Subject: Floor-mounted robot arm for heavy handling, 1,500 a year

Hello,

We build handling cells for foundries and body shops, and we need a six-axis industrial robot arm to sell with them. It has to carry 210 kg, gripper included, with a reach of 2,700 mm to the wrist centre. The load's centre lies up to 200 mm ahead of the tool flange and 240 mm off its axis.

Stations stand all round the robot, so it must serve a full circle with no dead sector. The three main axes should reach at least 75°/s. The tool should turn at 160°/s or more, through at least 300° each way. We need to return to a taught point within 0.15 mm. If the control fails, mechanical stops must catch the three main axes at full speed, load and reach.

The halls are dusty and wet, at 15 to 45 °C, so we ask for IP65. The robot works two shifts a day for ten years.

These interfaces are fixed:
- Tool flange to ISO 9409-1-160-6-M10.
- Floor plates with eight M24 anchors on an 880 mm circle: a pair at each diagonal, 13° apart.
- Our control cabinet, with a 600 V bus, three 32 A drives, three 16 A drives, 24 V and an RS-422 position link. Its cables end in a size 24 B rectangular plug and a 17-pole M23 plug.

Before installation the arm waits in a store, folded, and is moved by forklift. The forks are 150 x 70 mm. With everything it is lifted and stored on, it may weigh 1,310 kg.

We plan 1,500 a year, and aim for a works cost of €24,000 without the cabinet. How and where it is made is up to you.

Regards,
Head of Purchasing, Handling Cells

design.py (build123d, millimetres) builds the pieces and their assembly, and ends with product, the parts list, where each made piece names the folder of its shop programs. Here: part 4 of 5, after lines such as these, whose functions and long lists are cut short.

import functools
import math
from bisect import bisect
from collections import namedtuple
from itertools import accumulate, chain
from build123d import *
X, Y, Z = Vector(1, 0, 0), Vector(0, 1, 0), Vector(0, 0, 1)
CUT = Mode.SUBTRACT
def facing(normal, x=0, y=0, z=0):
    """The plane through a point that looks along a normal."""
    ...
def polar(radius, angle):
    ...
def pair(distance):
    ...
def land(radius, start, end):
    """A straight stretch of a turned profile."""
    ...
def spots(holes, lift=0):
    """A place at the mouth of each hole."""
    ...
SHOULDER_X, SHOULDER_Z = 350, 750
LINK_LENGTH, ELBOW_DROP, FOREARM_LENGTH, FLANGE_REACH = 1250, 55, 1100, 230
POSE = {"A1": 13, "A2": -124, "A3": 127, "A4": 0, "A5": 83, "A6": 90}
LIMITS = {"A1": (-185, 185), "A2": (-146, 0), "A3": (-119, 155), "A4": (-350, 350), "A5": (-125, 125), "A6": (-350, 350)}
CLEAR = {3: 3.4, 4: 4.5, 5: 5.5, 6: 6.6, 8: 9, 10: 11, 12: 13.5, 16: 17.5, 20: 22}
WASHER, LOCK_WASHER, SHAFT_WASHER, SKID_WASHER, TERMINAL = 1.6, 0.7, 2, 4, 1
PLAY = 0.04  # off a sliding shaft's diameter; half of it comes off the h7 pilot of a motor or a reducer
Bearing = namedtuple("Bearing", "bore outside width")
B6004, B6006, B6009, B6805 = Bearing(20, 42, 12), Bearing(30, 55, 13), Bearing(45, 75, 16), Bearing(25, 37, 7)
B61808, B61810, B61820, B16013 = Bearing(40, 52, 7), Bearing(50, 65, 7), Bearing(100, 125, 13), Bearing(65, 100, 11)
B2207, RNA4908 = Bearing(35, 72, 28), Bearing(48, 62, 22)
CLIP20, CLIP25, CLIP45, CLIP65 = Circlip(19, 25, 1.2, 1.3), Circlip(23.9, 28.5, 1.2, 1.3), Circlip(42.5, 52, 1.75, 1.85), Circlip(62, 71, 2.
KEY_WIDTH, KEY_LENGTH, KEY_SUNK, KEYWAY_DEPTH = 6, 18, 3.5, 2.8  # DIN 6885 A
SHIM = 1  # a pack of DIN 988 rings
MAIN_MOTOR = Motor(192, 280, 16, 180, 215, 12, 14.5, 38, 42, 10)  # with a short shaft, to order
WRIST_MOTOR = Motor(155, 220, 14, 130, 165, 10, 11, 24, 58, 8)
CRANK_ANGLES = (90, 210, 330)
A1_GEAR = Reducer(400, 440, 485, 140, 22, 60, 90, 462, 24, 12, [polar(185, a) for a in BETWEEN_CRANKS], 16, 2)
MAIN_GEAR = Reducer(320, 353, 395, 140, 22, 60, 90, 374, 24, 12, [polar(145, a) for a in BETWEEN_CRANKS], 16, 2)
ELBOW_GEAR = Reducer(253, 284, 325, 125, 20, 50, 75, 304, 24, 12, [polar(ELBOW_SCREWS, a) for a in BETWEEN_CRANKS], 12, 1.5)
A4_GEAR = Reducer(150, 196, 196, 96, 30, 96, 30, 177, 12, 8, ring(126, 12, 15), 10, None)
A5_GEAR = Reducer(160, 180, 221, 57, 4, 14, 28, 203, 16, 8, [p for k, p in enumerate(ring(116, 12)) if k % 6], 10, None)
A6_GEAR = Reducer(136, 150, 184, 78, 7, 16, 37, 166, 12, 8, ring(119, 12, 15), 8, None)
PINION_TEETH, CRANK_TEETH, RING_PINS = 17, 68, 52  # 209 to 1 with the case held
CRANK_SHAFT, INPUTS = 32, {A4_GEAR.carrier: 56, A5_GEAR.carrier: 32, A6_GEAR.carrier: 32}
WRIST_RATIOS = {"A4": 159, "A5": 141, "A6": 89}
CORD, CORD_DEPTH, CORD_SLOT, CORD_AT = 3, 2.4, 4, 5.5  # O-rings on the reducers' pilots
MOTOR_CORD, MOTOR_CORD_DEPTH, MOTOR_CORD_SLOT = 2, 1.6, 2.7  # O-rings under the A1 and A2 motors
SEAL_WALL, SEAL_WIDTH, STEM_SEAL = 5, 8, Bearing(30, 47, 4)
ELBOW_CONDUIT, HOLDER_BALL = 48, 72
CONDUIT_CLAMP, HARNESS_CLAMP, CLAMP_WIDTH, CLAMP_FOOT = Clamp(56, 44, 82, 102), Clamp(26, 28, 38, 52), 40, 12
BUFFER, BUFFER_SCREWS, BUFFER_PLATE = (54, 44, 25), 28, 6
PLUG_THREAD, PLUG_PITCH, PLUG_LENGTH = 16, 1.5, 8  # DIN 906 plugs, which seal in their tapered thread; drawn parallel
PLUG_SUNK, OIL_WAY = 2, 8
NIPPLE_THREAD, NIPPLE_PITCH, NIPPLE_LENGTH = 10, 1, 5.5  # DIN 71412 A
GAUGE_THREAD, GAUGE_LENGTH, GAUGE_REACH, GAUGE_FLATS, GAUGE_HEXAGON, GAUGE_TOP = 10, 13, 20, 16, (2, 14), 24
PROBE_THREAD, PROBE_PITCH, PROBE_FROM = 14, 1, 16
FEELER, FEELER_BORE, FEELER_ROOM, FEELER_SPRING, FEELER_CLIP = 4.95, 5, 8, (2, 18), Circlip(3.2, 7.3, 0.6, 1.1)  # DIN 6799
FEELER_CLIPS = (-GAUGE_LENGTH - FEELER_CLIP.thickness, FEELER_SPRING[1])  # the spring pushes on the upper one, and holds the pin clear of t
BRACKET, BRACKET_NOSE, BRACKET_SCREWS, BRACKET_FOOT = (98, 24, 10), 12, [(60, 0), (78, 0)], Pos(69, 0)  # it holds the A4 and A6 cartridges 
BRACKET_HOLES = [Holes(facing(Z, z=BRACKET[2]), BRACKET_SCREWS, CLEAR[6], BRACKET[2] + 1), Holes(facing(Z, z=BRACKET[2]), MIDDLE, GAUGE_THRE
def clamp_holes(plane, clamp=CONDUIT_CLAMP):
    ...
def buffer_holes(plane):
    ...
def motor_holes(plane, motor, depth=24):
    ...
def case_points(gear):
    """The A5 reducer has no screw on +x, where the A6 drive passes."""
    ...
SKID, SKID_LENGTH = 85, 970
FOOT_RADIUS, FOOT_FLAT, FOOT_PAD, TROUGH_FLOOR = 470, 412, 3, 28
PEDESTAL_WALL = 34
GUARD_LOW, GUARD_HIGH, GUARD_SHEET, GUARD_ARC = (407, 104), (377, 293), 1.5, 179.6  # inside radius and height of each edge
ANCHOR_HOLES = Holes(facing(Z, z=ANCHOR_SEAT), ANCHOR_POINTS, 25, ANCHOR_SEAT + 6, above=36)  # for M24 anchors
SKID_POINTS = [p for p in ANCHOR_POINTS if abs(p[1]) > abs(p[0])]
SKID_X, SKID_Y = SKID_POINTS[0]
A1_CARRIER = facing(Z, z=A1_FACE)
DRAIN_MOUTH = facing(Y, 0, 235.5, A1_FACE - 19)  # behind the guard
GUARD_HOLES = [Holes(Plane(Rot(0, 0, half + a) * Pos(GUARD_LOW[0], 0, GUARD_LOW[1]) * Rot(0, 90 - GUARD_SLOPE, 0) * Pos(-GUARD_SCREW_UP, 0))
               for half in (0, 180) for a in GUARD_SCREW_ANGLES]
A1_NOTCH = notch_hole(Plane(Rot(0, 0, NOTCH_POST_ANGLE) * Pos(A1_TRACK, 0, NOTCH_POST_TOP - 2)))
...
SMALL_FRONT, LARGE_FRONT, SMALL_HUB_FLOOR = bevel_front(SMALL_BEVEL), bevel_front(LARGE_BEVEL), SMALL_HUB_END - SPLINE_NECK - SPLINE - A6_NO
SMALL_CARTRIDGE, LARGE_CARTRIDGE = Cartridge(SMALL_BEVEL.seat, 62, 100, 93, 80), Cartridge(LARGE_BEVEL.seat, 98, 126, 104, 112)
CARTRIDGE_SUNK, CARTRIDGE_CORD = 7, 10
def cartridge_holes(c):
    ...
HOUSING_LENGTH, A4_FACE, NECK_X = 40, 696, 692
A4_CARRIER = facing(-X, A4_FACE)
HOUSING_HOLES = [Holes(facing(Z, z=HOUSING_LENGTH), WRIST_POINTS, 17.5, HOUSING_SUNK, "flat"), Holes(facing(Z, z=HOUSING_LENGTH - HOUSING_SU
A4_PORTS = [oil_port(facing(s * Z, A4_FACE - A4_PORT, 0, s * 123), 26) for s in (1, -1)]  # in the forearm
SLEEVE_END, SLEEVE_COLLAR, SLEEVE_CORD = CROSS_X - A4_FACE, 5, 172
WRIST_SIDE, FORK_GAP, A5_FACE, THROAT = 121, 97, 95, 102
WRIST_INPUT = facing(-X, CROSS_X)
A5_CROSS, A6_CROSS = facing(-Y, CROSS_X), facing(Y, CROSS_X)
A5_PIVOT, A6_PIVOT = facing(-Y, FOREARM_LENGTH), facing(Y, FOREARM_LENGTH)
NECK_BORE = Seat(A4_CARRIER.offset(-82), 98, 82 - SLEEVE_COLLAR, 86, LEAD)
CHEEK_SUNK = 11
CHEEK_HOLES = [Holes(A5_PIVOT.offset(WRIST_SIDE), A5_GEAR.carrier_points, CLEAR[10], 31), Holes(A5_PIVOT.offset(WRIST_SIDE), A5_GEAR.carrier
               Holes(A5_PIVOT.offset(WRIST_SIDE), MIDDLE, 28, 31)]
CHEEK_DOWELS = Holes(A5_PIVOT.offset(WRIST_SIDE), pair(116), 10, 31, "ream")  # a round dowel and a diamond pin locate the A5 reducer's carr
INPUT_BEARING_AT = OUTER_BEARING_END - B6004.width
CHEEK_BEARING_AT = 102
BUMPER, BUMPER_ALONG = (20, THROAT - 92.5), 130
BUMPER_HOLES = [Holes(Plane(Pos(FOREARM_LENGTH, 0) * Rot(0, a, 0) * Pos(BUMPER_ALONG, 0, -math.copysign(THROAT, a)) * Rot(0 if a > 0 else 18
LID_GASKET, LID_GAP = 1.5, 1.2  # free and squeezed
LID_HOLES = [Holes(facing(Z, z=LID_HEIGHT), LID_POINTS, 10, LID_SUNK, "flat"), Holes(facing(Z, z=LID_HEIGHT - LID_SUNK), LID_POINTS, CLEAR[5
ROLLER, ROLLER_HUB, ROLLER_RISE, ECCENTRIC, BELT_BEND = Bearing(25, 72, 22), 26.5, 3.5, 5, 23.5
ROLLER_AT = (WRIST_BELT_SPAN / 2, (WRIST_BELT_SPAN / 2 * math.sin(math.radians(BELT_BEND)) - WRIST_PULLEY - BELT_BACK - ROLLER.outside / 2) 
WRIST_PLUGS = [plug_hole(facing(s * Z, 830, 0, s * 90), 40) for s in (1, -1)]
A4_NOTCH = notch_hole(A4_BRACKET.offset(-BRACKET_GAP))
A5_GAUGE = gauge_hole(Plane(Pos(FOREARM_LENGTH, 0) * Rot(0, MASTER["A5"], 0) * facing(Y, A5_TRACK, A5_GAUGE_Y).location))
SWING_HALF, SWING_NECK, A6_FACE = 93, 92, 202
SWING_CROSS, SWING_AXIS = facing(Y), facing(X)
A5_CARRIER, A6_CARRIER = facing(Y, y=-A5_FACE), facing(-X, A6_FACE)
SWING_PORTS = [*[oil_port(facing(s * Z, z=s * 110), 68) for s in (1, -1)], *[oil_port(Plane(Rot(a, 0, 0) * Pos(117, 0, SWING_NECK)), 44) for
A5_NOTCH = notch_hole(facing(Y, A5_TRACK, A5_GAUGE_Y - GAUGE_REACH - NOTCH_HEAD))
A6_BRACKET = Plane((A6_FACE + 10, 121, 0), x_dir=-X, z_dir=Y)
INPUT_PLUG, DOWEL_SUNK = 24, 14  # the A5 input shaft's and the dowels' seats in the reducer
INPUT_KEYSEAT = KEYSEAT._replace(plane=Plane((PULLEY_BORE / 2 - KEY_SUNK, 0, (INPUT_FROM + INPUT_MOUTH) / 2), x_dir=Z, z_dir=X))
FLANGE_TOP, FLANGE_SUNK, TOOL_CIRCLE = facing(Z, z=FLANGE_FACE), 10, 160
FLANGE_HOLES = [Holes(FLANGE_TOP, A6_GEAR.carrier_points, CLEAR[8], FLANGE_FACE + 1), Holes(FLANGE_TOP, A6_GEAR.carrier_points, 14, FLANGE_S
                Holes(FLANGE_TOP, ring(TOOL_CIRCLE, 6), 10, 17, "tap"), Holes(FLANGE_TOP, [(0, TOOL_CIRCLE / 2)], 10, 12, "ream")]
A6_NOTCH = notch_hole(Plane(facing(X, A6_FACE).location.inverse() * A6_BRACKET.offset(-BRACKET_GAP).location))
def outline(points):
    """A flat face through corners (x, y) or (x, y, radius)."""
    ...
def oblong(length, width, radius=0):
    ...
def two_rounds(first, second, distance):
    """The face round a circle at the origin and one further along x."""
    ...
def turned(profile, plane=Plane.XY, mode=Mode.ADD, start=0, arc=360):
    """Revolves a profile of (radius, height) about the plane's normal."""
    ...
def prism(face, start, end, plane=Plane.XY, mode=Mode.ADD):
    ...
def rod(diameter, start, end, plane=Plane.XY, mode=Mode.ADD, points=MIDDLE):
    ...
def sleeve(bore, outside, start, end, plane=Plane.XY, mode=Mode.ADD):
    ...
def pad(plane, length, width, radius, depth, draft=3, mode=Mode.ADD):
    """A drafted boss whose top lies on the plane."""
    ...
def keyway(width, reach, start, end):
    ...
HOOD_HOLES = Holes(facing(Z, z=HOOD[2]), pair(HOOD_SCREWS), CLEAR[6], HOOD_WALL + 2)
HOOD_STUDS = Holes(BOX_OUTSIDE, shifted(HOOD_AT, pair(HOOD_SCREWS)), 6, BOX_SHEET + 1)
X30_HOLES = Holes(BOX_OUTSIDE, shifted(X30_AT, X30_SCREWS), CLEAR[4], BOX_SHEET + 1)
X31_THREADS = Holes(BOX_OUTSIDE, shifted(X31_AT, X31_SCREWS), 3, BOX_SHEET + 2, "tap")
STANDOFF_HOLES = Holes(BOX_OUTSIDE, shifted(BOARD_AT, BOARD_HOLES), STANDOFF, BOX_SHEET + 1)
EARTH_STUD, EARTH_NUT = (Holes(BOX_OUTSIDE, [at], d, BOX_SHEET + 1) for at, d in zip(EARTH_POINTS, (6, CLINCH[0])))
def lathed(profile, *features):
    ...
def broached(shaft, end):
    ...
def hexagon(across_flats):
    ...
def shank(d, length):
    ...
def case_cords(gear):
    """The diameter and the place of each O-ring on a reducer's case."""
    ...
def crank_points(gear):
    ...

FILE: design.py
def reducer_input(gear):
    """The hollow eccentric shaft of a wrist reducer."""
    outside = INPUTS[gear.carrier]
    with BuildPart() as part:
        rod(outside, 1, A4_FACE - A4_SHAFT.front if gear == A4_GEAR else gear.length)
        rod(outside + 10, 20, 44)
        if gear == A4_GEAR:
            rod(34, 0, gear.length + 9, mode=CUT)
            broached(A4_SHAFT, A4_FACE - A4_SHAFT.front)
        else:
            first, last = (0, INPUT_PLUG) if gear == A5_GEAR else (gear.length - 26, gear.length)
            rod(PULLEY_BORE, first, last, mode=CUT)
            keyway(KEY_WIDTH, PULLEY_BORE / 2 + KEYWAY_DEPTH, first, last)
        if gear == A5_GEAR:
            rod(6, INPUT_PLUG, INPUT_PLUG + 18, mode=CUT)
    return part.part


def lip_seal(size):
    r, outer, w = size.bore / 2, size.outside / 2, size.width
    return lathed([(r + 1, 0), *land(outer + 0.1, 0, w), *land(outer - 1.5, w, w / 4), (r + 2.2, w / 4), (r + 1.4, 7 * w / 8), (r - 0.6, 3 * w / 4)])


def cup_seal(size):
    """A U-cup for a groove of this size, its lips toward +z."""
    r, outer, w = size.bore / 2, size.outside / 2, size.width - 0.7
    return lathed([(r + 0.1, 0), (outer - 0.1, 0), (outer + 0.4, w - 1), (outer - 1, w), ((r + outer) / 2, w / 2), (r + 1, w), (r - 0.4, w - 1)])


def accumulator():
    (d, length), neck = ACCUMULATOR, 12
    with BuildPart() as part:
        turned([*shank(ACCUMULATOR_THREAD, FITTING_STUD), *land(15, 0, neck), (d / 2, neck, 8), (d / 2, length, 8), (0, length)])
        prism(hexagon(24), length, length + neck)
    return part.part


def port_fitting(height):
    with BuildPart() as part:
        turned([*shank(PLUG_THREAD, FITTING_STUD), (9, 0), (9, height, 2), (0, height)])
        prism(hexagon(22), 0, 8)
    return part.part


def shaft_seal(gear):
    return lip_seal(Bearing(gear.carrier, gear.carrier + 2 * SEAL_WALL, SEAL_WIDTH))


def roller_hub():
    with BuildPart() as part:
        top = ROLLER_RISE + ROLLER.width + 0.05
        turned([(0, 0), *land(14, 0, ROLLER_RISE - 0.05), *land((ROLLER.bore - PLAY) / 2, ROLLER_RISE - 0.05, top), *land(14, top, ROLLER_HUB), (0, ROLLER_HUB)])
        rod(8.4, 0, ROLLER_HUB, mode=CUT, points=[(-ECCENTRIC, 0)])
        prism(Pos(7, 0) * hexagon(5), ROLLER_HUB - 6, ROLLER_HUB, mode=CUT)
    return part.part


def roller_ring():
    with BuildPart() as part:
        sleeve(ROLLER.bore, ROLLER.outside, ROLLER_RISE, ROLLER_RISE + ROLLER.width)
    return part.part


def belt_line(teeth, height, span, bend):
    """The face inside a line that runs at a height over the pulleys' tips."""
    radius = pulley_radius(teeth) + height
    if not bend:
        return two_rounds(radius, radius, span)
    corner = -radius * math.tan(math.radians(45 + bend / 2))
    return outline([(-radius, corner, radius), (span / 2, corner + (span / 2 + radius) * math.tan(math.radians(bend)), ROLLER.outside / 2 + BELT_BACK - height), (span + radius, corner, radius),
                    (span + radius, radius, radius), (-radius, radius, radius)])


def toothed_belt(teeth, span, bend=0):
    """Round a pulley at the origin and one further along x; a roller bends one run inward by so many degrees."""
    cord = belt_line(teeth, BELT_CORD, span, bend).outer_wire()
    count, first = round(cord.length / BELT_PITCH), cord.param_at_point((-pulley_radius(teeth) - BELT_CORD, 0, 0))
    sense = -(cord % first).Y
    places = [Plane(cord @ share, x_dir=(cord % share).cross(Z) * sense, z_dir=Z) for share in ((first + k / count) % 1 for k in range(count))]
    root, r = 0.2 - BELT_CORD - GROOVE_SUNK - GROOVE, GROOVE - 0.15
    tooth = outline([(root, -r, r), (0.3, -r), (0.3, r), (root, r, r)])
    with BuildPart() as part:
        with BuildSketch():
            add(belt_line(teeth, BELT_BACK, span, bend))
            add(belt_line(teeth, 0, span, bend), mode=CUT)
            add([place * tooth for place in places])
        extrude(amount=BELT_WIDTH)
    return part.part


def cable_post(bore):
    """The cables run along y."""
    with BuildPart() as part:
        turned([*shank(8, 11), (0, 0)])
        prism(hexagon(17), 0, POST_RISE - bore / 2 - 2)
        sleeve(bore, bore + 10, -10, 10, facing(Y, z=POST_RISE))
    return part.part


def cable_clamp(clamp):
    """Stands on z = 0; the conduit or bundle runs along y."""
    r = clamp.ring / 2
    with BuildPart() as part:
        prism(oblong(clamp.screws + 18, CLAMP_WIDTH, 9), 0, CLAMP_FOOT)
        prism(outline([(-r, 0), (r, 0), (r, clamp.rise + r, r), (-r, clamp.rise + r, r)]), -CLAMP_WIDTH / 2, CLAMP_WIDTH / 2, Plane.XZ)
        rod(clamp.bore, -CLAMP_WIDTH, CLAMP_WIDTH, facing(Y, z=clamp.rise), CUT)
        rod(CLEAR[8], 0, CLAMP_FOOT, mode=CUT, points=pair(clamp.screws))
    return part.part


def holder_ball(plane):
    """The head of an angled holder; the conduit runs along the plane's z."""
    lip = math.degrees(math.asin(CLAMP_WIDTH / HOLDER_BALL))
    add(Solid.make_sphere(HOLDER_BALL / 2, plane, -lip, lip))
    rod(ELBOW_CONDUIT, -CLAMP_WIDTH, CLAMP_WIDTH, plane, CUT)


def link_holder():
    with BuildPart() as part:
        prism(oblong(CONDUIT_CLAMP.screws + 18, CLAMP_WIDTH, 9), 0, CLAMP_FOOT)
        prism(outline([(4, CLAMP_FOOT), (-18, CLAMP_FOOT), (-58, 66), (-26, 66)]), -14, 22, Plane.YZ)
        holder_ball(LINK_BALL)
        rod(CLEAR[8], 0, CLAMP_FOOT, mode=CUT, points=pair(CONDUIT_CLAMP.screws))
    return part.part


def arm_holder():
    with BuildPart() as part:
        rod(CONDUIT_CLAMP.ring, 0, 22)
        prism(Pos(HOLDER_EARS[0][0], 0) * oblong(26, 2 * HOLDER_EARS[0][1] + 22, 10), 0, HOLDER_FOOT)
        rod(ELBOW_CONDUIT + 2, 0, 22, mode=CUT, points=[(-7, 7)])
        holder_ball(ARM_BALL)
        rod(CLEAR[8], 0, HOLDER_FOOT, mode=CUT, points=HOLDER_EARS)
    return part.part


def stop_buffer():
    with BuildPart() as part:
        pad(Plane.XY.offset(BUFFER[2]), BUFFER[0] - 3, BUFFER[1] - 3, 4, BUFFER[2])
        rod(CLEAR[8], 0, BUFFER[2], mode=CUT, points=pair(BUFFER_SCREWS))
        rod(15, BUFFER_PLATE, BUFFER[2], mode=CUT, points=pair(BUFFER_SCREWS))
    return part.part


def wrist_bumper():
    return lathed([*shank(6, 10), (BUMPER[0] / 2, 0), (BUMPER[0] / 2, BUMPER[1], 2), (0, BUMPER[1])])


def bellows():
    """With the band clip on its wide cuff; the pinched ear lies on +x."""
    length, folds, neck, band = BELLOWS_LENGTH, 7, BAND_CLIP.bore / 2, [(CUFF + s * BAND_CLIP.width) / 2 for s in (-1, 1)]
    wave = [(49 if k % 2 else neck, CUFF + (length - 2 * CUFF) * k / (2 * folds)) for k in range(2 * folds + 1)]
    with BuildPart() as part:
        prism(Pos(BAND_CLIP.outside / 2, 0) * oblong(8, 9, 2), *band)
        rod(BAND_CLIP.outside, *band)
        rod(BAND_CLIP.bore - 2, *band, mode=CUT)
        turned([(neck, 0), *wave, (neck, length), *land(ROD / 2 - CUFF_STRETCH, length, length - CUFF), *[(r - 3, z) for r, z in wave[::-1]], *land(CAP_BORE.d / 2 - CUFF_STRETCH, CUFF, 0)])
    return part.part


def oil_plug():
    with BuildPart() as part:
        turned([*shank(PLUG_THREAD, PLUG_LENGTH), (0, 0)])
        prism(hexagon(8), -4, 0, mode=CUT)
    return part.part


def grease_nipple():
    with BuildPart() as part:
        turned([*shank(NIPPLE_THREAD, NIPPLE_LENGTH), (4, 3), (2.3, 5.5), (3.25, 8), (2, 10.5), (0, 10.5)])
        prism(hexagon(11), 0, 3)
    return part.part


def gauge_cap():
    return lathed([(0, GAUGE_TOP), *land(PROBE_THREAD / 2, GAUGE_TOP, PROBE_FROM), (9, PROBE_FROM), (9, GAUGE_TOP + 2, 1.5), (0, GAUGE_TOP + 2)])


def motor_socket():
    with BuildPart() as part:
        prism(oblong(44, 140, 5), 0, 4)
        prism(oblong(42, 120, 4), 4, 28)
        prism(oblong(34, 104, 3), -X30_BACK, 0)
        prism(oblong(35, 111, 2), 18, 28, mode=CUT)
        rod(4.5, 0, 4, mode=CUT, points=X30_SCREWS)
    return part.part


def socket_shell():
    """z inward from the plate, with the gland at its end."""
    with BuildPart() as part:
        prism(oblong(X30_SHELL[0], 140, 5), 0, X30_FLANGE)
        prism(oblong(*X30_SHELL[:2], 6), X30_FLANGE, X30_SHELL[2])
        prism(Rot(0, 0, 30) * hexagon(X30_SHELL[0] - 2), X30_SHELL[2], X30_GLAND)
        prism(oblong(X30_SHELL[0] - 8, X30_SHELL[1] - 8, 3), 0, X30_SHELL[2] - 4, mode=CUT)
        rod(4, 0, X30_FLANGE, mode=CUT, points=X30_SCREWS)
    return part.part


def data_socket():
    with BuildPart() as part:
        prism(oblong(30, 30, 3), 0, 3)
        rod(23, 3, 20)
        rod(X31_HOLE - 0.2, -X31_BACK, 0)
        rod(19, 8, 20, mode=CUT)
        rod(3.2, 0, 3, mode=CUT, points=X31_SCREWS)
    return part.part


def grommet():
    r = GROMMET_HOLE / 2 + 0.04
    with BuildPart() as part:
        turned([(0, 2.5), (r + 3, 2.5, 1), (r + 3, 0), (r, 0), (r, -BOX_SHEET), (r + 3, -BOX_SHEET), (r + 3, -BOX_SHEET - 2.5, 1), (0, -BOX_SHEET - 2.5)])
        rod(GROMMET_WAY, -BOX_SHEET - 3, 3, mode=CUT, points=GROMMET_WAYS)
    return part.part


# ================================================================ where the links stand

COLUMN = Pos(0, 0, SKID)
BASE = COLUMN * Rot(0, 0, -POSE["A1"])
LINK = COLUMN * Pos(SHOULDER_X, 0, SHOULDER_Z) * Rot(0, POSE["A2"], 0)
ARM = LINK * Pos(LINK_LENGTH, 0, 0) * Rot(0, POSE["A3"], 0) * Pos(0, 0, -ELBOW_DROP)
SWING = ARM * Pos(FOREARM_LENGTH, 0, 0) * Rot(0, POSE["A5"], 0)
FLANGE = SWING * facing(X, A6_FACE).location * Rot(0, 0, POSE["A6"])
PANEL = BASE * BOX.location
FLIP = Rot(180, 0, 0)

TRUNNION = (COLUMN * Pos(TRUNNION_X, BALANCER_Y, TRUNNION_Z)).position
EYE = (LINK * Pos(EYE_AT[0], BALANCER_Y, EYE_AT[1])).position
BALANCER_LENGTH = (EYE - TRUNNION).length
BARREL = Plane(TRUNNION, x_dir=Y, z_dir=EYE - TRUNNION).location
ROD_FROM = BALANCER_LENGTH - EYE_NECK - ROD_LENGTH
BELLOWS_LENGTH = BALANCER_LENGTH - EYE_NECK - BARREL_TO - CAP_THICK
STROKE = [-45, 150]

GEARS = {"A1": (A1_GEAR, BASE * A1_CARRIER.location), "A2": (MAIN_GEAR, COLUMN * A2_CARRIER.location), "A3": (ELBOW_GEAR, LINK * A3_CARRIER.location),
         "A4": (A4_GEAR, ARM * A4_CARRIER.location), "A5": (A5_GEAR, ARM * Pos(FOREARM_LENGTH, 0, 0) * A5_CARRIER.location), "A6": (A6_GEAR, SWING * A6_CARRIER.location)}
CASES = {"A1": COLUMN * A1_CARRIER.location, "A2": LINK * facing(-Y, y=A2_FACE).location, "A3": ARM * facing(Y, 0, -A3_FACE, ELBOW_DROP).location,
         "A4": GEARS["A4"][1], "A5": SWING * A5_CARRIER.location, "A6": GEARS["A6"][1]}
MOTORS = {"A1": COLUMN * A1_MOTOR.location * Rot(0, 0, 90), "A2": COLUMN * A2_MOTOR.location * Rot(0, 0, 180), "A3": ARM * A3_MOTOR.location,
          **{axis: ARM * plane.location * Rot(0, 0, -90) for axis, plane in WRIST_MOTORS.items()}}
EARTHS = {"base": BASE * BASE_EARTH.plane.location, "box": PANEL * Pos(*EARTH_POINTS[1], -BOX_SHEET) * FLIP * Rot(0, 0, 20), "column": COLUMN * COLUMN_EARTH.plane.location,
          "link": LINK * LINK_EARTH.plane.location, "forearm": ARM * ARM_EARTH.plane.location}
MAIN_AXES = ("A1", "A2", "A3")


def up(height):
    return Pos(0, 0, height)


# ================================================================ assembly, step by step

PLACES, BODIES, JOINS, ORDER, JOINTS, COUPLES = {}, {"base": []}, [], [], [], []


def axis_of(place):
    return Plane(place).z_dir


def numbers(vector):
    return [round(v, 5) for v in vector]


def place(name, on, *places):
    """Sets copies of a piece on a body, and gives their names."""
    known = PLACES.setdefault(name, [])
    names = [f"{name}-{len(known) + k + 1}" for k in range(len(places))]
    known.extend(places)
    BODIES.setdefault(on, []).extend(names)
    return names


def put(names, way=None, travel=0):
    return {"put": names, **({"from": numbers(way), "travel": travel} if travel else {})}


def fit(name, on, places, travel=0):
    """Places copies, and gives the step that brings them in against their own z (along it, if the travel is negative)."""
    places = [places] if isinstance(places, Location) else places
    return put(place(name, on, *places), axis_of(places[0]) * math.copysign(1, travel), abs(travel))


def screws(name, on, frame, holes, lift, travel):
    return fit(name, on, [frame * spot for spot in spots(holes, lift)], travel)


def pressed(name, on, places, travel, seat):
    step = fit(name, on, places, travel)
    JOINS.extend([copy, seat, "press"] for copy in step["put"])
    return step


def last(name):
    return f"{name}-{len(PLACES[name])}"


def aside(name, *steps):
    ORDER.append({"group": name, "steps": list(steps)})
    return ["@" + name]


def bearing(size, at, inner, outer, travel):
    """A rolling bearing; inner and outer are each ring's body, followed by the copy and the join that hold it unless it slides."""
    rings = place(f"Bearing {size} inner ring", inner[0], at) + place(f"Bearing {size} outer ring", outer[0], at)
    JOINS.extend([copy, *seat] for copy, (_, *seat) in zip(rings, (inner, outer)) if seat)
    return put(rings, axis_of(at) * math.copysign(1, travel), abs(travel))


def clip(size, on, at):
    return {"put": place(f"Circlip {size}", on, at), "in_place": "opened"}


def cord(size, on, *places):
    return {"put": place(f"O-ring {size}", on, *places), "in_place": "opened"}


def oil_seal(name, size, on, at, travel, seat):
    """Pressed in behind a bearing that ends at the place, its lip toward the gears."""
    return pressed(name, on, at * up(SEAL_GAP + size.width) * FLIP, travel, seat)

def hinge(name, on, moves, at, axis=None):
    limits = {"range": [end - POSE[name] for end in LIMITS[name]]} if name in LIMITS else {}
    JOINTS.append({"name": name, "type": "hinge", "on": on, "moves": moves, "at": numbers(at.position), "axis": numbers(axis or axis_of(at)), **limits})


def spins(name, on, at):
    hinge(name, on, name, at)


def couple(follows, drive, between, **how):
    COUPLES.append({"follows": follows, "drive": drive, "between": between, **how})


def motor_unit(axis, on, rotor):
    kind, motor = ("Main", MAIN_MOTOR) if axis in MAIN_AXES else ("Wrist", WRIST_MOTOR)
    at = MOTORS[axis]
    fixed = [copy for part in ("housing", "stator", "brake", "resolver") for copy in place(f"{kind} motor {part}", on, at)]
    return put(fixed + place(f"{kind} motor bearing", on, at * up(4), at * up(motor.length - 48)) + place(f"{kind} motor rotor", rotor, at))


def motor_screws(axis, on):
    name, motor = ("Screw M12x35", MAIN_MOTOR) if axis in MAIN_AXES else ("Screw M10x30", WRIST_MOTOR)
    return screws(name, on, MOTORS[axis], motor_holes(Plane.XY, motor), motor.flange, 50)


def reducer_unit(axis, kind, case_on, carrier_on, input_on=None, input_at=None):
    """The reducer with its seals, as it lies ready on the bench."""
    gear, at = GEARS[axis]
    parts = place(f"{kind} reducer case", case_on, CASES[axis]) + place(f"{kind} reducer carrier", carrier_on, at) + place(f"{kind} reducer seal", case_on, at * up(gear.nose))
    if input_on:
        parts += place(f"{kind} reducer input", input_on, input_at) + place(f"{kind} reducer input seal", carrier_on, at * up(1))
    if gear == A4_GEAR:
        parts += place("A4 reducer seal", case_on, at * up(gear.length) * FLIP) + place("A4 reducer input seal", carrier_on, at * up(gear.length - 1) * FLIP)
    for k, (angle, point) in enumerate(zip(CRANK_ANGLES, crank_points(gear)) if gear.module else ()):
        tooth = Plane(at.inverse() * MOTORS[axis]).x_dir
        turn = angle + 180 + (angle - math.degrees(math.atan2(tooth.Y, tooth.X))) * PINION_TEETH / CRANK_TEETH - 180 / CRANK_TEETH
        parts += place(f"{kind} reducer crank", f"{axis} crank {k + 1}", at * Pos(*point) * Rot(0, 0, turn))
        spins(f"{axis} crank {k + 1}", carrier_on, at * Pos(*point, 35))
    cords = [cord(size, case_on, at * up(z)) for size, z in case_cords(gear)]
    if gear.module:
        cords.append(cord(gear.carrier, carrier_on, at * up(CORD_AT - 1)))
    return aside(f"{axis} reducer", put(parts), *cords)


def main_drive(axis, kind, on, case_carries_motor, travel):
    """The motor with its pinion, and the gearing from it to the joint."""
    rotor, at = f"{axis} rotor", MOTORS[axis] * FLIP
    motor = aside(f"{axis} motor", motor_unit(axis, on, rotor), fit(f"{axis} pinion", rotor, at, 60), screws("Set screw M8x12", rotor, at, PINION_SCREW, 0, 30))
    hinge(rotor, on, rotor, MOTORS[axis] * up(12), axis_of(GEARS[axis][1]))
    sense = round(axis_of(GEARS[axis][1]).dot(Z if axis == "A1" else Y))
    ratio = -CRANK_TEETH / PINION_TEETH - case_carries_motor / RING_PINS
    cranks = [BODIES[f"{axis} crank {k}"][0] for k in (1, 2, 3)]
    couple(f"{axis} crank 1", axis, [cranks[0], last(f"{kind} reducer case")], ratio=sense * RING_PINS, unit=True)
    couple(rotor, f"{axis} crank 1", [f"{axis} pinion-1", cranks[0]], ratio=ratio)
    for k in (2, 3):
        couple(f"{axis} crank {k}", rotor, [cranks[k - 1], f"{axis} pinion-1"], ratio=1 / ratio)
    if axis != "A3":
        ORDER.append(fit("Motor O-ring", on, at * up(MOTOR_CORD_DEPTH / 2), -travel))
    ORDER.extend([put(motor, axis_of(MOTORS[axis]), travel), motor_screws(axis, on)])


def case_screws(name, axis, on, travel, side=FLIP):
    gear = GEARS[axis][0]
    return fit(name, on, [CASES[axis] * Pos(*p, gear.head) * side for p in case_points(gear)], travel)


def carrier_screws(name, axis, on, height, travel, side=FLIP):
    gear, at = GEARS[axis]
    return fit(name, on, [at * Pos(*p, height) * side for p in gear.carrier_points], travel)


def clamp_steps(on, at, name="Conduit clamp", clamp=CONDUIT_CLAMP):
    return [fit(name, on, at, 20), screws("Screw M8x25", on, at, clamp_holes(Plane.XY, clamp), CLAMP_FOOT, 30)]


def buffer_steps(name, on, at):
    return [fit(name, on, at, 20), screws("Screw M8x16", on, at, buffer_holes(Plane.XY), BUFFER_PLATE, 36)]


def post_step(name, on, at):
    return fit(f"Cable post {POST_BORES[name]}", on, at, 15)


def earth_steps(name):
    on, at = "base" if name == "box" else name, EARTHS[name] * up(TERMINAL)
    return [fit("Lock washer M6", on, at, 20), fit("Earth screw", on, at * up(LOCK_WASHER), 20)]


def gauge_steps(axis, on, at):
    lower, upper = ({"put": place("Feeler clip", on, at * up(z)), "in_place": "opened"} for z in FEELER_CLIPS)
    unit = aside(f"{axis} gauge", fit("Feeler pin", on, at), upper, fit("Feeler spring", on, at * up(FEELER_SPRING[0]), -40), fit("Gauge cartridge", on, at, -45), lower)
    return [put(unit, axis_of(at), 25), fit("Gauge cap", on, at, 12)]


def bracket_steps(axis, on, at):
    return [fit("Gauge bracket", on, at, 20), screws("Screw M6x20", on, at, BRACKET_HOLES[0], 0, 25), *gauge_steps(axis, on, at * up(BRACKET[2]))]


def notch_step(on, frame, hole, seat):
    return pressed("Notch stud", on, frame * hole[1].plane.location, 25, seat)


def plug_steps(on, frame, ports):
    return [screws("Oil plug", on, frame, port[0], -PLUG_SUNK, 20) for port in ports]


def mate(first, axis, teeth):
    """The place of the mitre gear that meshes with the first, its back along the axis."""
    gear = Plane(first)
    mirror_normal = (gear.z_dir - axis).normalized()
    return Plane(gear.origin, x_dir=gear.x_dir - mirror_normal * 2 * gear.x_dir.dot(mirror_normal), z_dir=axis).location * Rot(0, 0, 180 / teeth)


def key_step(on, at, seat=KEYSEAT):
    return fit("Key", on, at * seat.plane.location, 15)


def gear_steps(name, on, at, bevel, seat, travel, bore=B6004.bore):
    """Key, mitre gear and shims, in the order in which they go on."""
    key, gear = fit("Gear key", on, at * bevel_keyseat(bevel, bore).plane.location, 15), pressed(name, on, at, travel, seat)
    shims = fit(f"Shim {min(bore, B6009.bore)}", on, at * up(bevel.seat - SHIM), travel)
    return [key, gear, shims] if travel > 0 else [shims, key, gear]


def cartridge(size, hand, shaft_on, on, seat, at):
    """A mitre gear's shaft in two bearings, built up in its cartridge and screwed in."""
    c, bevel = (SMALL_CARTRIDGE, SMALL_BEVEL) if size == "Small" else (LARGE_CARTRIDGE, LARGE_BEVEL)
    housing, shaft = fit(f"{size} cartridge", on, seat), fit(f"{size} bevel shaft", shaft_on, at)
    inner, end = (shaft_on, *shaft["put"], "press"), at * up(OUTER_BEARING_END)
    geared = aside(f"{shaft_on} with its gear", shaft, *gear_steps(f"{size} {hand} mitre gear", shaft_on, at, bevel, *shaft["put"], 135), bearing("6004", at * up(c.nose), inner, [on], 120))
    unit = aside(shaft_on, housing, oil_seal("Cartridge seal", CARTRIDGE_SEAL, on, at * up(c.nose + B6004.width), 30, *housing["put"]), cord(c.body, on, at * up(c.seat - CARTRIDGE_CORD)),
                 put(geared, -axis_of(at), 120), bearing("6004", end * up(-B6004.width), inner, [on], 45), fit("Shim 20", shaft_on, end, 35), clip(20, shaft_on, end * up(SHIM)), key_step(shaft_on, at))
    spins(shaft_on, on, at * up(c.nose + 6))
    return [put(unit, axis_of(at), 130), screws("Screw M6x30" if size == "Small" else "Screw M6x20", on, seat, cartridge_holes(c)[0], -CARTRIDGE_SUNK, 45)]


def belt_drive(axis, *shafts):
    """One side of the wrist: two pulleys, each given as body, place and screw, with their belt and its tension roller."""
    steps, side = [], shafts[0][1]
    for on, at, _ in shafts:
        steps += [fit("Belt guide", on, at * up(PULLEY_AT), 30), fit("Wrist pulley", on, at * up(PULLEY_AT + GUIDE), 30)]
    steps.append(fit("Wrist belt", "wrist", side * up(PULLEY_AT + GUIDE + 1), 35))
    for on, at, screw in shafts:
        end = at * up(PULLEY_AT + FLANGED_WIDTH + 2 * GUIDE)
        steps += [fit("Belt guide", on, end * up(-GUIDE), 10), fit("Shaft washer", on, end, 10), fit(screw, on, end * up(SHAFT_WASHER), 100)]
    roller = side * Pos(*ROLLER_AT, WRIST_SIDE)
    spins(f"{axis} roller", "wrist", roller * up(ROLLER_HUB / 2))
    return [*steps, put(place("Tension roller hub", "wrist", roller) + place("Tension roller ring", f"{axis} roller", roller), axis_of(side), 35),
            fit("Screw M8x35", "wrist", roller * Pos(-ECCENTRIC, 0, ROLLER_HUB), 45)]


def belt_step(name, on, at):
    return {"put": place(name, on, at), "in_place": "threaded"}


def dog_steps():
    at = BASE * DOG.location
    hinge("stop dog", "base", "dog", at * up(-DOG_DEPTH / 2))
    JOINTS[-1]["range"] = [-DOG_TRAVEL, DOG_TRAVEL]
    pads = [at * Rot(0, 0, s * PAD_MITRE) * facing(Y, PAD_RADIUS, 0, -DOG_DEPTH / 2).location for s in (-1, 1)]
    shoes = [put(place("Stop dog", "dog", at * Rot(0, 0, s * (2 * PAD_MITRE + DOG_SHOE.half))), s * axis_of(near), 20) for s, near in zip((-1, 1), pads)]
    dog = aside("trailing dog", *[fit("Stop pad", "dog", spot, 20) for spot in pads], *shoes)
    JOINS.extend([["Stop pad-1", "Stop pad-2", "glue"], *[[f"Stop dog-{k}", f"Stop pad-{k}", "glue"] for k in (1, 2)]])
    return [put(dog, Z, 90), fit("Dog cover", "base", at, 20), screws("Countersunk screw M6x20", "base", BASE, DOG_HOLES, DOG_COVER_THICK, 25)]


def lug_steps():
    at = COLUMN * STRIKER.location
    lug = aside("stop lug", fit("Stop lug", "column", at), pressed("Lug dowel", "column", [at * spot for spot in spots(STRIKER_DOWELS, -STRIKER_DOWELS.depth)], 25, "Stop lug-1"))
    return [put(lug, -Z, 25), screws("Screw M16x55", "column", at, STRIKER_HOLES[1], 0, 60)]


def trough_clamp_steps():
    """The clamp slides in under the dog's housing."""
    at = BASE * BASE_CLAMP.location
    return [{"put": place("Harness clamp", "base", at), "path": [[0, 0, 10], *[numbers(Plane(at * Rot(0, 0, a)).y_dir * way) for a, way in ((0, 100), (23, 130))], [0, 0, 260]]},
            screws("Screw M8x25", "base", at, clamp_holes(Plane.XY, HARNESS_CLAMP), CLAMP_FOOT, 205)]


def loop_guide_steps():
    feet = [BASE * Rot(0, 0, a) * up(TROUGH_FLOOR) for a in GUIDE_FOOT_ANGLES]
    guide = aside("loop guide", fit("Loop guide", "base", BASE), fit("Guide foot", "base", feet, -10))
    JOINS.extend([f"Guide foot-{k + 1}", "Loop guide-1", "weld"] for k in range(len(feet)))  # TIG, from the inside
    return [put(guide, Z, 270), screws("Screw M6x12", "base", BASE, GUIDE_HOLES, GUIDE_FOOT_THICK, 20)]


def build_base():
    hinge("A1", "base", "column", COLUMN * up(PLATE_Z))
    gear = reducer_unit("A1", "A1", "column", "base")
    anchors = ANCHOR_HOLES._replace(points=SKID_POINTS)
    foot = aside("foot", fit("Base frame", "base", BASE), *trough_clamp_steps(), *dog_steps(), *loop_guide_steps(), fit("Skid", "base", [BASE * Pos(0, s * SKID_Y) for s in (-1, 1)], -20),
                 screws("Skid washer", "base", BASE, anchors, 0, 60), screws("Coach screw", "base", BASE, anchors, SKID_WASHER, 170), notch_step("base", BASE, A1_NOTCH, "Base frame-1"), *earth_steps("base"))
    ORDER.append(put(aside("turntable", fit("Column", "column", COLUMN), put(gear, -Z, 80), case_screws("Screw M12x45", "A1", "column", 60), *lug_steps(),
                           *clamp_steps("column", COLUMN * LOOP_CLAMP.location, "Harness clamp", HARNESS_CLAMP), put(foot, -Z, 100), carrier_screws("Screw M16x60", "A1", "base", -PEDESTAL_WALL, 80),
                           fit("Oil plug", "base", BASE * DRAIN_MOUTH.location, 30))))
    main_drive("A1", "A1", "column", True, 760)
    ORDER.extend([fit("Oil plug", "column", COLUMN * A1_FILLER[1].plane.location, 30), *gauge_steps("A1", "column", COLUMN * A1_GAUGE[1].plane.location),
                  *gauge_steps("A2", "column", COLUMN * A2_GAUGE[1].plane.location), *buffer_steps("Shoulder buffer", "column", COLUMN * FRONT_BUFFER.location),
                  post_step("column post", "column", COLUMN * COLUMN_POST.location)])
    for plane in COLUMN_CLAMPS:
        ORDER.extend(clamp_steps("column", COLUMN * plane.location))


def build_shoulder():
    hinge("A2", "column", "link", LINK * Pos(0, -HUB_SEAT), Y)
    gear = reducer_unit("A2", "Main", "link", "column")
    link = aside("link arm", fit("Link arm", "link", LINK), put(gear, Y, 90), case_screws("Screw M12x55", "A2", "link", 70),
                 put(place("Cam rail", "link", LINK), axis_of(LINK * RAIL_HOLES[1].plane.location), 30), *[screws("Screw M8x20", "link", LINK, h, RAIL[1] - RAIL_SUNK, 35) for h in RAIL_HOLES],
                 *buffer_steps("Shoulder buffer", "link", LINK * BACK_BUFFER.location), *clamp_steps("link", LINK * LINK_CLAMPS[0].location),
                 *clamp_steps("link", LINK * LINK_CLAMPS[1].location, "Link conduit holder"), screws("Oil plug", "link", LINK, HUB_PLUGS, 0, 20),
                 notch_step("link", LINK, A2_NOTCH, "Link arm-1"), *gauge_steps("A3", "link", LINK * A3_GAUGE[1].plane.location))
    ORDER.extend([put(link, -Y, 70), carrier_screws("Screw M16x90", "A2", "column", A2_FACE - A2_MOTOR_Y, 100)])
    main_drive("A2", "Main", "column", False, 230)


def build_balancer():
    hinge("balancer swing", "column", "barrel", BARREL, Y)
    JOINTS.append({"name": "balancer stroke", "type": "slide", "on": "barrel", "moves": "rod", "at": numbers((BARREL * up(BARREL_TO + 15)).position), "axis": numbers(axis_of(BARREL)), "range": STROKE})
    cap, foot, eye = BARREL * up(BARREL_TO), BARREL * up(ROD_FROM), Plane(EYE, x_dir=axis_of(BARREL), z_dir=-Y).location
    rod_end = aside("rod end", fit("Rod eye", "rod", eye), bearing("2207", eye * up(-B2207.width / 2), ["link"], ("rod", "Rod eye-1", "press"), -45),
                    fit("Grease nipple", "rod", eye * EYE_NIPPLE.location, 10))
    piston = aside("piston and rod", fit("Piston rod", "rod", foot), cord(ROD_THREAD, "rod", foot * up(PISTON_SEAL_AT)), fit("Piston", "rod", foot, -105),
                   fit("Piston nut", "rod", foot * up(-PISTON_LENGTH) * FLIP, 55), {"put": place("Piston seal", "rod", foot * up(PISTON_SEAL_AT)), "in_place": "opened"},
                   {"put": place("Guide strip", "rod", foot * up(GUIDE_STRIP_AT)), "in_place": "wound"})
    cylinder = aside("cylinder", fit("Balancer gland", "barrel", cap), fit("Balancer cylinder", "barrel", cap, -15),
                     {"put": place("Rod seal", "barrel", cap * up(ROD_SEAL_GROOVE.end) * FLIP), "in_place": "opened"}, screws("Accumulator", "barrel", cap, ACCUMULATOR_PORTS, 0, 20),
                     *[fit(name, "barrel", cap * spot, 20) for name, spot in zip(("Filling coupling", "Burst disc"), spots(SERVICE_PORTS))])
    JOINS.append(["Balancer cylinder-1", "Balancer gland-1", "weld"])  # MAG, all round, oil-tight
    head = aside("balancer head", fit("Balancer head", "barrel", BARREL),
                 *[pressed("Trunnion bearing", "barrel", BARREL * face.plane.offset(-RNA4908.width).location, 30, "Balancer head-1") for face in TRUNNION_FACES])
    balancer = aside("counterbalancer", fit("Balancer cap", "barrel", cap), pressed("Rod bush", "barrel", cap * up(CAP_RECESS.height), -55, "Balancer cap-1"),
                     put(cylinder, -axis_of(BARREL), 45), screws("Screw M8x65", "barrel", cap, GLAND_HOLES, 0, 75),
                     put(piston, -axis_of(BARREL), 620), fit("Bellows", "rod", cap * up(CAP_THICK), 120),
                     put(rod_end, axis_of(BARREL), 35), screws("Set screw M8x12", "rod", eye, EYE_LOCK, 1, 20),
                     fit("Balancer barrel", "barrel", BARREL * up(BARREL_FROM), -500), put(head, -axis_of(BARREL), 220),
                     screws("Tie rod", "barrel", BARREL, BALANCER_HEAD_HOLES, TIE_LENGTH - TIE_IN, 370), screws("Washer M12", "barrel", cap, CAP_HOLES, 0, 20),
                     screws("Nut M12", "barrel", cap, CAP_HOLES, TIE_WASHER, 20))
    JOINS.append(["Piston seal-1", "Piston-1", "press"])
    # It is pinned on without oil pressure, when the rod slides by hand, and is then pumped up.
    ORDER.extend([fit("Eye spacer", "link", LINK * HEEL_BORE.plane.location, 115), put(balancer, -axis_of(BARREL), 720),
                  *[fit("Trunnion pin", "column", BARREL * face.plane.location, 80) for face in TRUNNION_FACES],
                  *[fit("Grease nipple", "column", BARREL * face.plane.location * TRUNNION_END.location, 10) for face in TRUNNION_FACES],
                  *[screws("Set screw M10x25", "column", COLUMN, lock, 25 - lock.depth, 40) for lock in TRUNNION_LOCKS],
                  fit("Eye pin", "link", LINK * HEEL_BORE.plane.location, 115), screws("Painted screw M12x110", "link", LINK, HEEL_HOLE, EYE_PIN_SEAT, 130)])


REAR = ARM * facing(X, ARM_BACK).location
A5_SIDE, A6_SIDE = ARM * A5_CROSS.location, ARM * A6_CROSS.location
LARGE_HUB, SMALL_HUB = mate(A5_SIDE, -axis_of(REAR), LARGE_BEVEL.teeth), mate(A6_SIDE, -axis_of(REAR), SMALL_BEVEL.teeth)


def flanged_pulley(axis, start):
    on = f"{axis} shaft"
    steps = [fit(f"{axis} pulley", on, REAR)]
    for lift, travel in ((-RIM.width, -10), (FLANGED_WIDTH, 130)):
        steps.append(fit("Pulley flange", on, REAR * up(start + lift), travel))
        JOINS.append([last("Pulley flange"), f"{axis} pulley-1", "weld"])  # laser stitches
    return put(aside(f"flanged {axis} pulley", *steps))


def build_forearm():
    hinge("A3", "link", "forearm", LINK * Pos(LINK_LENGTH, -ELBOW_SEAT), Y)
    ahead, a4, a5 = axis_of(REAR), ("A4 shaft", "A4 pulley-1", "press"), ("A5 shaft", "A5 pulley-1", "press")
    inner = aside("inner pulley", flanged_pulley("A5", A5_BELT_AT), bearing("61810", REAR * up(A4_BELT_AT), a5, ("A4 shaft", "A4 pulley-1", "glue"), 110),
                  bearing("61808", REAR * up(NOSE_BEARING_AT), a5, ["A4 shaft"], 20))
    pulleys = aside("nested pulleys", flanged_pulley("A4", A4_BELT_AT), *[bearing("16013", REAR * up(HUB_BEARINGS_AT + k * B16013.width), a4, ["forearm"], 125) for k in (0, 1)],
                    clip(65, "A4 shaft", REAR * up(A4_CLIP_AT)), put(inner, -ahead, 120))
    gear = reducer_unit("A3", "Elbow", "forearm", "link")
    washers = [{"put": place("Washer M6", "forearm", ARM * spot), "path": [numbers(ahead * -4), numbers(axis_of(ARM) * 3 * spot.position.Z), numbers(ahead * -80)]} for spot in spots(BULKHEAD_HOLES)]
    arm = aside("forearm", fit("Forearm", "forearm", ARM), put(pulleys, -ahead, 200), *washers,
                screws("Button screw M6x14", "forearm", ARM, BULKHEAD_HOLES, WASHER, 90),
                pressed("Stem seal", "forearm", ARM * STEADY_HOLE.plane.offset(2.5).location, 80, "Forearm-1"), notch_step("forearm", ARM, A3_NOTCH, "Forearm-1"),
                bearing("6006", ARM * STEADY_BORE.plane.location, ["A3 rotor"], ("forearm", "Forearm-1", "press"), 80),
                screws("Washer M6", "forearm", ARM, STEADY_KEEPERS, 0, 70), screws("Button screw M6x10", "forearm", ARM, STEADY_KEEPERS, WASHER, 70),
                put(gear, -Y, 210), case_screws("Painted screw M12x50", "A3", "forearm", 60), *[step for plane in ELBOW_BUFFERS for step in buffer_steps("Elbow buffer", "forearm", ARM * plane.location)])
    grip = HEAD_WALL + WASHER_PLATE[1]
    ORDER.extend([put(arm, Y, 140), fit("Washer plate", "link", [GEARS["A3"][1] * up(-grip) * Rot(0, 0, a - CRANK_ANGLES[0]) for a in CRANK_ANGLES], -130),
                  carrier_screws("Painted screw M12x50", "A3", "link", -grip, 130), screws("Oil plug", "link", LINK, HEAD_PLUGS, 0, 130)])
    main_drive("A3", "Elbow", "forearm", True, 370)
    for axis, belt_at, turn, seat in (("A4", A4_BELT_AT, -90, up(-A4_BELT_AT - PULLEY_WIDTH)), ("A5", A5_BELT_AT, 90, FLIP * up(A5_BELT_AT))):
        rotor, at = f"{axis} rotor", MOTORS[axis] * seat
        ORDER.append(belt_step("Forearm belt", "forearm", REAR * up(belt_at + 1) * Rot(0, 0, turn)))
        motor = aside(f"{axis} motor", motor_unit(axis, "forearm", rotor), put(place("Motor pulley", rotor, at), ahead, 60), screws("Set screw M6x10", rotor, at, MOTOR_PULLEY_SCREW, 0, 30))
        ORDER.extend([put(motor, -ahead, 80), motor_screws(axis, "forearm")])
        hinge(rotor, "forearm", rotor, MOTORS[axis] * up(12), ahead)
    at = MOTORS["A6"] * FLIP
    motor = aside("A6 motor", motor_unit("A6", "forearm", "A6 shaft"), fit("A6 coupling", "A6 shaft", at, 60), screws("Set screw M6x6", "A6 shaft", at, COUPLING_SCREW, -1, 20))
    ORDER.extend([put(motor, -ahead, 120), motor_screws("A6", "forearm")])
    for axis, shaft, rear_hub, front_hub in (("A6", A6_SHAFT, at, SMALL_HUB * up(SMALL_HUB_END)), ("A5", A5_SHAFT, REAR, LARGE_HUB * up(LARGE_HUB_END)),
                                             ("A4", A4_SHAFT, REAR, GEARS["A4"][1] * up(A4_FACE - A4_SHAFT.front))):
        on, back = f"{axis} shaft", rear_hub * up(shaft.back - ARM_BACK + END_FLOAT)
        ends = [back * FLIP, front_hub * up(END_FLOAT) * FLIP]
        bushes = [fit("Steady bush", on, REAR * up(x - ARM_BACK), s * 340) for x, s in zip(STEADY_AT, (-1, 1)) if axis == "A5"]
        JOINS.extend([*bush["put"], "A5 tube-1", "glue"] for bush in bushes)
        tube = aside(f"{axis} drive shaft", fit(f"{axis} tube", on, back * up(COLLAR)), *[fit(f"{axis} spline end", on, end, 20) for end in ends], *bushes)
        JOINS.extend([f"{axis} spline end-{k}", f"{axis} tube-1", "weld"] for k in (1, 2))  # TIG, preheated, all round, dressed flush
        ORDER.append(put(tube, ahead, 860))
    spins("A4 shaft", "forearm", REAR * up(HUB_BEARINGS_AT + B16013.width))
    ORDER.extend([fit("Arm conduit holder", "forearm", ARM * HOLDER.location, 20), screws("Screw M8x20", "forearm", ARM, HOLDER_HOLES, HOLDER_FOOT, 30),
                  *[fit("Belt port plug", "forearm", ARM * port[1].plane.location, 20) for port in BELT_PORTS],
                  *[post_step(name, "forearm", ARM * plane.location) for name, plane in zip(list(POST_BORES)[1:], ARM_POSTS)]])

def build_wrist():
    ahead, near, far = axis_of(REAR), ARM * A5_PIVOT.location, ARM * A6_PIVOT.location
    hinge("A4", "forearm", "wrist", GEARS["A4"][1] * up(60), ahead)
    hinge("A5", "wrist", "swing", GEARS["A5"][1] * up(35), Y)
    hinge("A6", "swing", "flange", FLANGE * up(-45))
    # the swing frame with both its reducers
    a6_input = mate(far, axis_of(FLANGE), SMALL_BEVEL.teeth)
    swing = aside("swing frame", fit("Swing frame", "swing", SWING), *cartridge("Small", "right", "A6 input", "swing", SWING * SWING_AXIS.location, a6_input),
                  put(reducer_unit("A6", "A6", "swing", "flange", "A6 input", a6_input * up(A6_FACE) * FLIP), axis_of(FLANGE), 50), case_screws("Screw M8x35", "A6", "swing", 50),
                  put(reducer_unit("A5", "A5", "swing", "wrist", "A5 input", GEARS["A5"][1]), -Y, 70), case_screws("Painted screw M8x35", "A5", "swing", 50),
                  fit("Tool flange", "flange", FLANGE, 15), screws("Screw M8x30", "flange", FLANGE, FLANGE_HOLES[0], -FLANGE_SUNK, 45),
                  notch_step("swing", SWING, A5_NOTCH, "Swing frame-1"), notch_step("flange", FLANGE, A6_NOTCH, "Tool flange-1"), *plug_steps("swing", SWING, SWING_PORTS))
    # the two nested mitre gears that the drive shafts plug into
    large, small = ("A5 shaft", "Large bevel hub-1", "press"), ("A6 shaft", "Small bevel hub-1", "press")
    inner = aside("inner mitre gear", fit("Small bevel hub", "A6 shaft", SMALL_HUB), *gear_steps("Small right mitre gear", "A6 shaft", SMALL_HUB, SMALL_BEVEL, small[1], -25),
                  clip(20, "A6 shaft", SMALL_HUB * up(SMALL_FRONT - CLIP20.thickness)), *[bearing("6805", SMALL_HUB * up(z), small, (*large[:2], "glue"), 50) for z in SMALL_HUB_BEARINGS],
                  clip(25, "A6 shaft", SMALL_HUB * up(SMALL_HUB_CLIP)))
    outer = aside("outer mitre gear", fit("Large bevel hub", "A5 shaft", LARGE_HUB), *gear_steps("Large right mitre gear", "A5 shaft", LARGE_HUB, LARGE_BEVEL, large[1], 110, LARGE_BORE),
                  bearing("6009", LARGE_HUB * up(LARGE_BEVEL.seat), large, ["wrist"], 100), oil_seal("Hub seal", HUB_SEAL, "A5 shaft", LARGE_HUB * up(SMALL_HUB_CLIP), 40, large[1]))
    gears = aside("wrist input", fit("Input sleeve", "wrist", ARM * WRIST_INPUT.location), cord(NECK_BORE.d, "wrist", LARGE_HUB * up(SLEEVE_CORD)),
                  oil_seal("Sleeve seal", SLEEVE_SEAL, "wrist", LARGE_HUB * up(LARGE_BEVEL.seat + B6009.width), 35, "Input sleeve-1"), put(outer, ahead, 100),
                  bearing("6009", LARGE_HUB * up(LARGE_HUB_CLIP - B6009.width), large, ["wrist"], 100), fit("Shim 45", "A5 shaft", LARGE_HUB * up(LARGE_HUB_CLIP), 85),
                  clip(45, "A5 shaft", LARGE_HUB * up(LARGE_HUB_CLIP + SHIM)), put(inner, ahead, 60))
    hinge("A5 shaft", "wrist", "A5 shaft", LARGE_HUB * up(LARGE_BEVEL.seat + 8), ahead)
    hinge("A6 shaft", "wrist", "A6 shaft", SMALL_HUB * up(SMALL_HUB_BEARINGS[1]), ahead)
    spins("A5 input", "wrist", near * up(INPUT_BEARING_AT + B6004.width / 2))
    plug = aside("A5 input shaft", fit("A5 input shaft", "A5 input", near), bearing("6004", near * up(INPUT_BEARING_AT), ("A5 input", "A5 input shaft-1", "press"), ["wrist"], 45),
                 fit("Shim 20", "A5 input", near * up(OUTER_BEARING_END), 35), clip(20, "A5 input", near * up(OUTER_BEARING_END + SHIM)), key_step("A5 input", near), key_step("A5 input", near, INPUT_KEYSEAT))
    steps = [fit("Wrist body", "wrist", ARM), *[fit("Wrist bumper", "wrist", ARM * h.plane.location, 15) for h in BUMPER_HOLES], put(gears, -ahead, 190),
             *cartridge("Large", "left", "A5 cross shaft", "wrist", A5_SIDE, A5_SIDE), *cartridge("Small", "left", "A6 cross shaft", "wrist", A6_SIDE, A6_SIDE), put(swing, ahead, 230),
             *[fit(name, "wrist", ARM * spot, 45) for name, spot in zip(("Dowel", "Diamond pin"), spots(CHEEK_DOWELS, A5_FACE - DOWEL_SUNK - WRIST_SIDE))],
             screws("Screw M10x30", "wrist", ARM, CHEEK_HOLES[0], -CHEEK_SUNK, 45),
             *cartridge("Small", "left", "A6 pivot shaft", "swing", SWING * SWING_CROSS.location, far),
             bearing("61820", far * up(CHEEK_BEARING_AT), ("swing", last("Small cartridge"), "press"), ["wrist"], 50), put(plug, -Y, 60),
             *belt_drive("A5", ("A5 cross shaft", A5_SIDE, "Button screw M6x14"), ("A5 input", near, "Screw M6x90")),
             *belt_drive("A6", ("A6 cross shaft", A6_SIDE, "Button screw M6x14"), ("A6 pivot shaft", far, "Button screw M6x14"))]
    for side in (A5_SIDE, A6_SIDE):
        lid = side * up(WRIST_SIDE + LID_GAP)
        steps += [fit("Cover gasket", "wrist", side * up(WRIST_SIDE), 40), fit("Wrist cover", "wrist", lid, 40), screws("Painted screw M5x35", "wrist", lid, LID_HOLES[1], 0, 55)]
    ring_at = ARM * ARM_FRONT_FACE.plane.location
    rear = aside("wrist housing", fit("Wrist housing", "forearm", ring_at), put(reducer_unit("A4", "A4", "forearm", "wrist", "A4 shaft", GEARS["A4"][1]), -ahead, 55),
                 case_screws("Screw M8x80", "A4", "forearm", 90, Pos()))
    wrist = aside("in-line wrist", *steps, put(rear, -ahead, 20), carrier_screws("Screw M10x120", "A4", "wrist", A4_GEAR.length, 130, Pos()),
                  *[fit("Oil plug", "wrist", ARM * port[1].plane.location, 20) for port in WRIST_PLUGS], notch_step("wrist", ARM, A4_NOTCH, "Wrist body-1"),
                  *gauge_steps("A5", "wrist", ARM * A5_GAUGE[1].plane.location), *bracket_steps("A6", "swing", SWING * A6_BRACKET.location))
    ORDER.append(put(wrist, ahead, 290))
    for spot in spots(HOUSING_HOLES[1]):
        sideways = (ring_at * spot).position - (ring_at * up(spot.position.Z)).position
        ORDER.append({"put": place("Painted screw M10x45", "forearm", ring_at * spot), "path": [numbers(ahead * 62), numbers(sideways)]})
    ORDER.extend([*bracket_steps("A4", "forearm", ARM * A4_BRACKET.location), *plug_steps("forearm", ARM, A4_PORTS)])
    JOINS.extend([pin, "Wrist body-1", "press"] for pin in ("Dowel-1", "Diamond pin-1"))
    # The drives, from each joint back to its motor. A4 also turns the A5 and A6 shafts, and A5 the A6 shaft, one to one; each couple follows its own axis only
    couple("A4 shaft", "A4", ["A4 reducer input-1", "A4 reducer carrier-1"], ratio=-WRIST_RATIOS["A4"], unit=True)
    couple("A4 rotor", "A4 shaft", ["Motor pulley-1", "A4 pulley-1"], belt="Forearm belt-1")
    couple("A5 input", "A5", ["A5 reducer input-1", "A5 reducer case-1"], ratio=-WRIST_RATIOS["A5"], unit=True)
    couple("A5 cross shaft", "A5 input", ["Wrist pulley-1", "Wrist pulley-2"], belt="Wrist belt-1")
    couple("A5 shaft", "A5 cross shaft", ["Large right mitre gear-1", "Large left mitre gear-1"], ratio=1)
    couple("A5 rotor", "A5 shaft", ["Motor pulley-2", "A5 pulley-1"], belt="Forearm belt-2")
    couple("A6 input", "A6", ["A6 reducer input-1", "A6 reducer carrier-1"], ratio=-WRIST_RATIOS["A6"], unit=True)
    couple("A6 pivot shaft", "A6 input", ["Small left mitre gear-2", "Small right mitre gear-1"], ratio=-1)
    couple("A6 cross shaft", "A6 pivot shaft", ["Wrist pulley-3", "Wrist pulley-4"], belt="Wrist belt-2")
    couple("A6 shaft", "A6 cross shaft", ["Small right mitre gear-2", "Small left mitre gear-1"], ratio=1)


def build_electrics():
    board, hood = PANEL * Pos(*BOARD_AT, BOARD_RISE), PANEL * Pos(*HOOD_AT)
    clinched = lambda name, holes, lift, travel, side=Pos(): pressed(name, "base", [PANEL * spot * side for spot in spots(holes, lift)], travel, "Junction box-1")
    box = aside("junction box", fit("Junction box", "base", PANEL), clinched("Standoff", STANDOFF_HOLES, -BOX_SHEET, -20), clinched("Clinch stud", HOOD_STUDS, -BOX_SHEET, -20),
                clinched("Clinch stud", EARTH_STUD, -BOX_SHEET, -20), clinched("Clinch nut M6", EARTH_NUT, 0, 10), *earth_steps("box"),
                fit("Grommet", "base", PANEL * Pos(*GROMMET_AT), 15), fit("Motor socket", "base", PANEL * Pos(*X30_AT), 25),
                fit("Socket shell", "base", PANEL * Pos(*X30_AT, -BOX_SHEET) * FLIP, 25), screws("Screw M4x12", "base", PANEL, X30_HOLES, 4, 20))
    ORDER.extend([put(box, axis_of(PANEL), 120), screws("Screw M6x16", "base", BASE, BOX_HOLES, BOX_SHEET, 25), screws("Pillar", "base", PANEL, HOOD_STUDS, 0, 20),
                  screws("Lock washer M6", "base", PANEL, EARTH_STUD, 0, 20), screws("Nut M6", "base", PANEL, EARTH_STUD, LOCK_WASHER, 20),
                  fit("Data socket", "base", PANEL * Pos(*X31_AT), 25), screws("Screw M3x6", "base", PANEL, X31_THREADS, 3, 20),
                  *[step for on in list(EARTHS)[2:] for step in earth_steps(on)], fit("Resolver board", "base", board, 20),
                  screws("Screw M3x6", "base", PANEL, STANDOFF_HOLES, BOARD_RISE + BOARD[2], 20)])
    JOINS.append(["Grommet-1", "Junction box-1", "press"])
    # the harness is laid here, and the covers close over it
    ORDER.extend([fit("Hood gasket", "base", hood, 50), fit("Box hood", "base", hood * up(HOOD_GAP), 140), screws("Sealing washer", "base", hood, HOOD_HOLES, HOOD_GAP, 10),
                  screws("Screw M6x16", "base", hood, HOOD_HOLES, HOOD_GAP + SEAL_WASHER, 25),
                  fit("Slot cover", "column", COLUMN * SLOT_MOUTH, 10), screws("Screw M6x12", "column", COLUMN, SLOT_HOLES, SLOT_COVER[2], 20),
                  put(place("Cable cover", "link", LINK), -Y, 30), *[screws("Button screw M5x10", "link", LINK, holes, COVER_SHEET, 20) for holes in COVER_HOLES]])
    rear, front = (put(place("Base guard", "base", BASE * Rot(0, 0, half)), Plane(BASE).x_dir, 500) for half in (180, 0))
    ORDER.extend([{**rear, "turn": {"at": [0, 0, 0], "axis": [0, 0, 1], "angle": 180}}, front, *[screws("Button screw M6x10", "base", BASE, holes, GUARD_SHEET, 20) for holes in GUARD_HOLES]])


def build_fork_pockets():
    for k, holes in enumerate(FORK_HOLES, 1):
        at = COLUMN * holes.plane.location
        tube = place("Fork tube", "column", at * Pos(0, FORK_RISE, FORK_PLATE[2] + FORK[1] / 2) * Rot(90, 0, 0))
        pocket = aside(f"fork pocket {k}", fit("Fork plate", "column", at), put(tube, axis_of(at), 20))
        JOINS.append([*tube, last("Fork plate"), "weld"])  # MAG fillets
        ORDER.extend([put(pocket, axis_of(at), 30), screws("Bolt M20x45", "column", COLUMN, holes, FORK_PLATE[2], 60)])


def copies(name, piece):
    return [at * piece for at in PLACES[name]]


# ================================================================ the cable set


def point(frame, x, y, z):
    return numbers((frame * Pos(x, y, z)).position)


def round_a1(frame, radius, angle, z):
    return point(frame, *polar(radius, angle), z)


def plug(on, by, at, **more):
    return {"on": on, "by": by, "at": numbers(at.position), "out": numbers(axis_of(at)), **more}


def breakout(frame, plane):
    at = frame * plane.location
    return {"at": numbers(at.position), "along": numbers(axis_of(at))}


def held(name, number, bore):
    return {"by": f"{name}-{number}", **breakout(PLACES[name][number - 1], bore)}


def covered(cover, *via):
    return {"via": list(via), "cover": cover}


conduit, braid, sleeved = (functools.partial(covered, cover) for cover in ("conduit 42", "braid", "sleeve"))
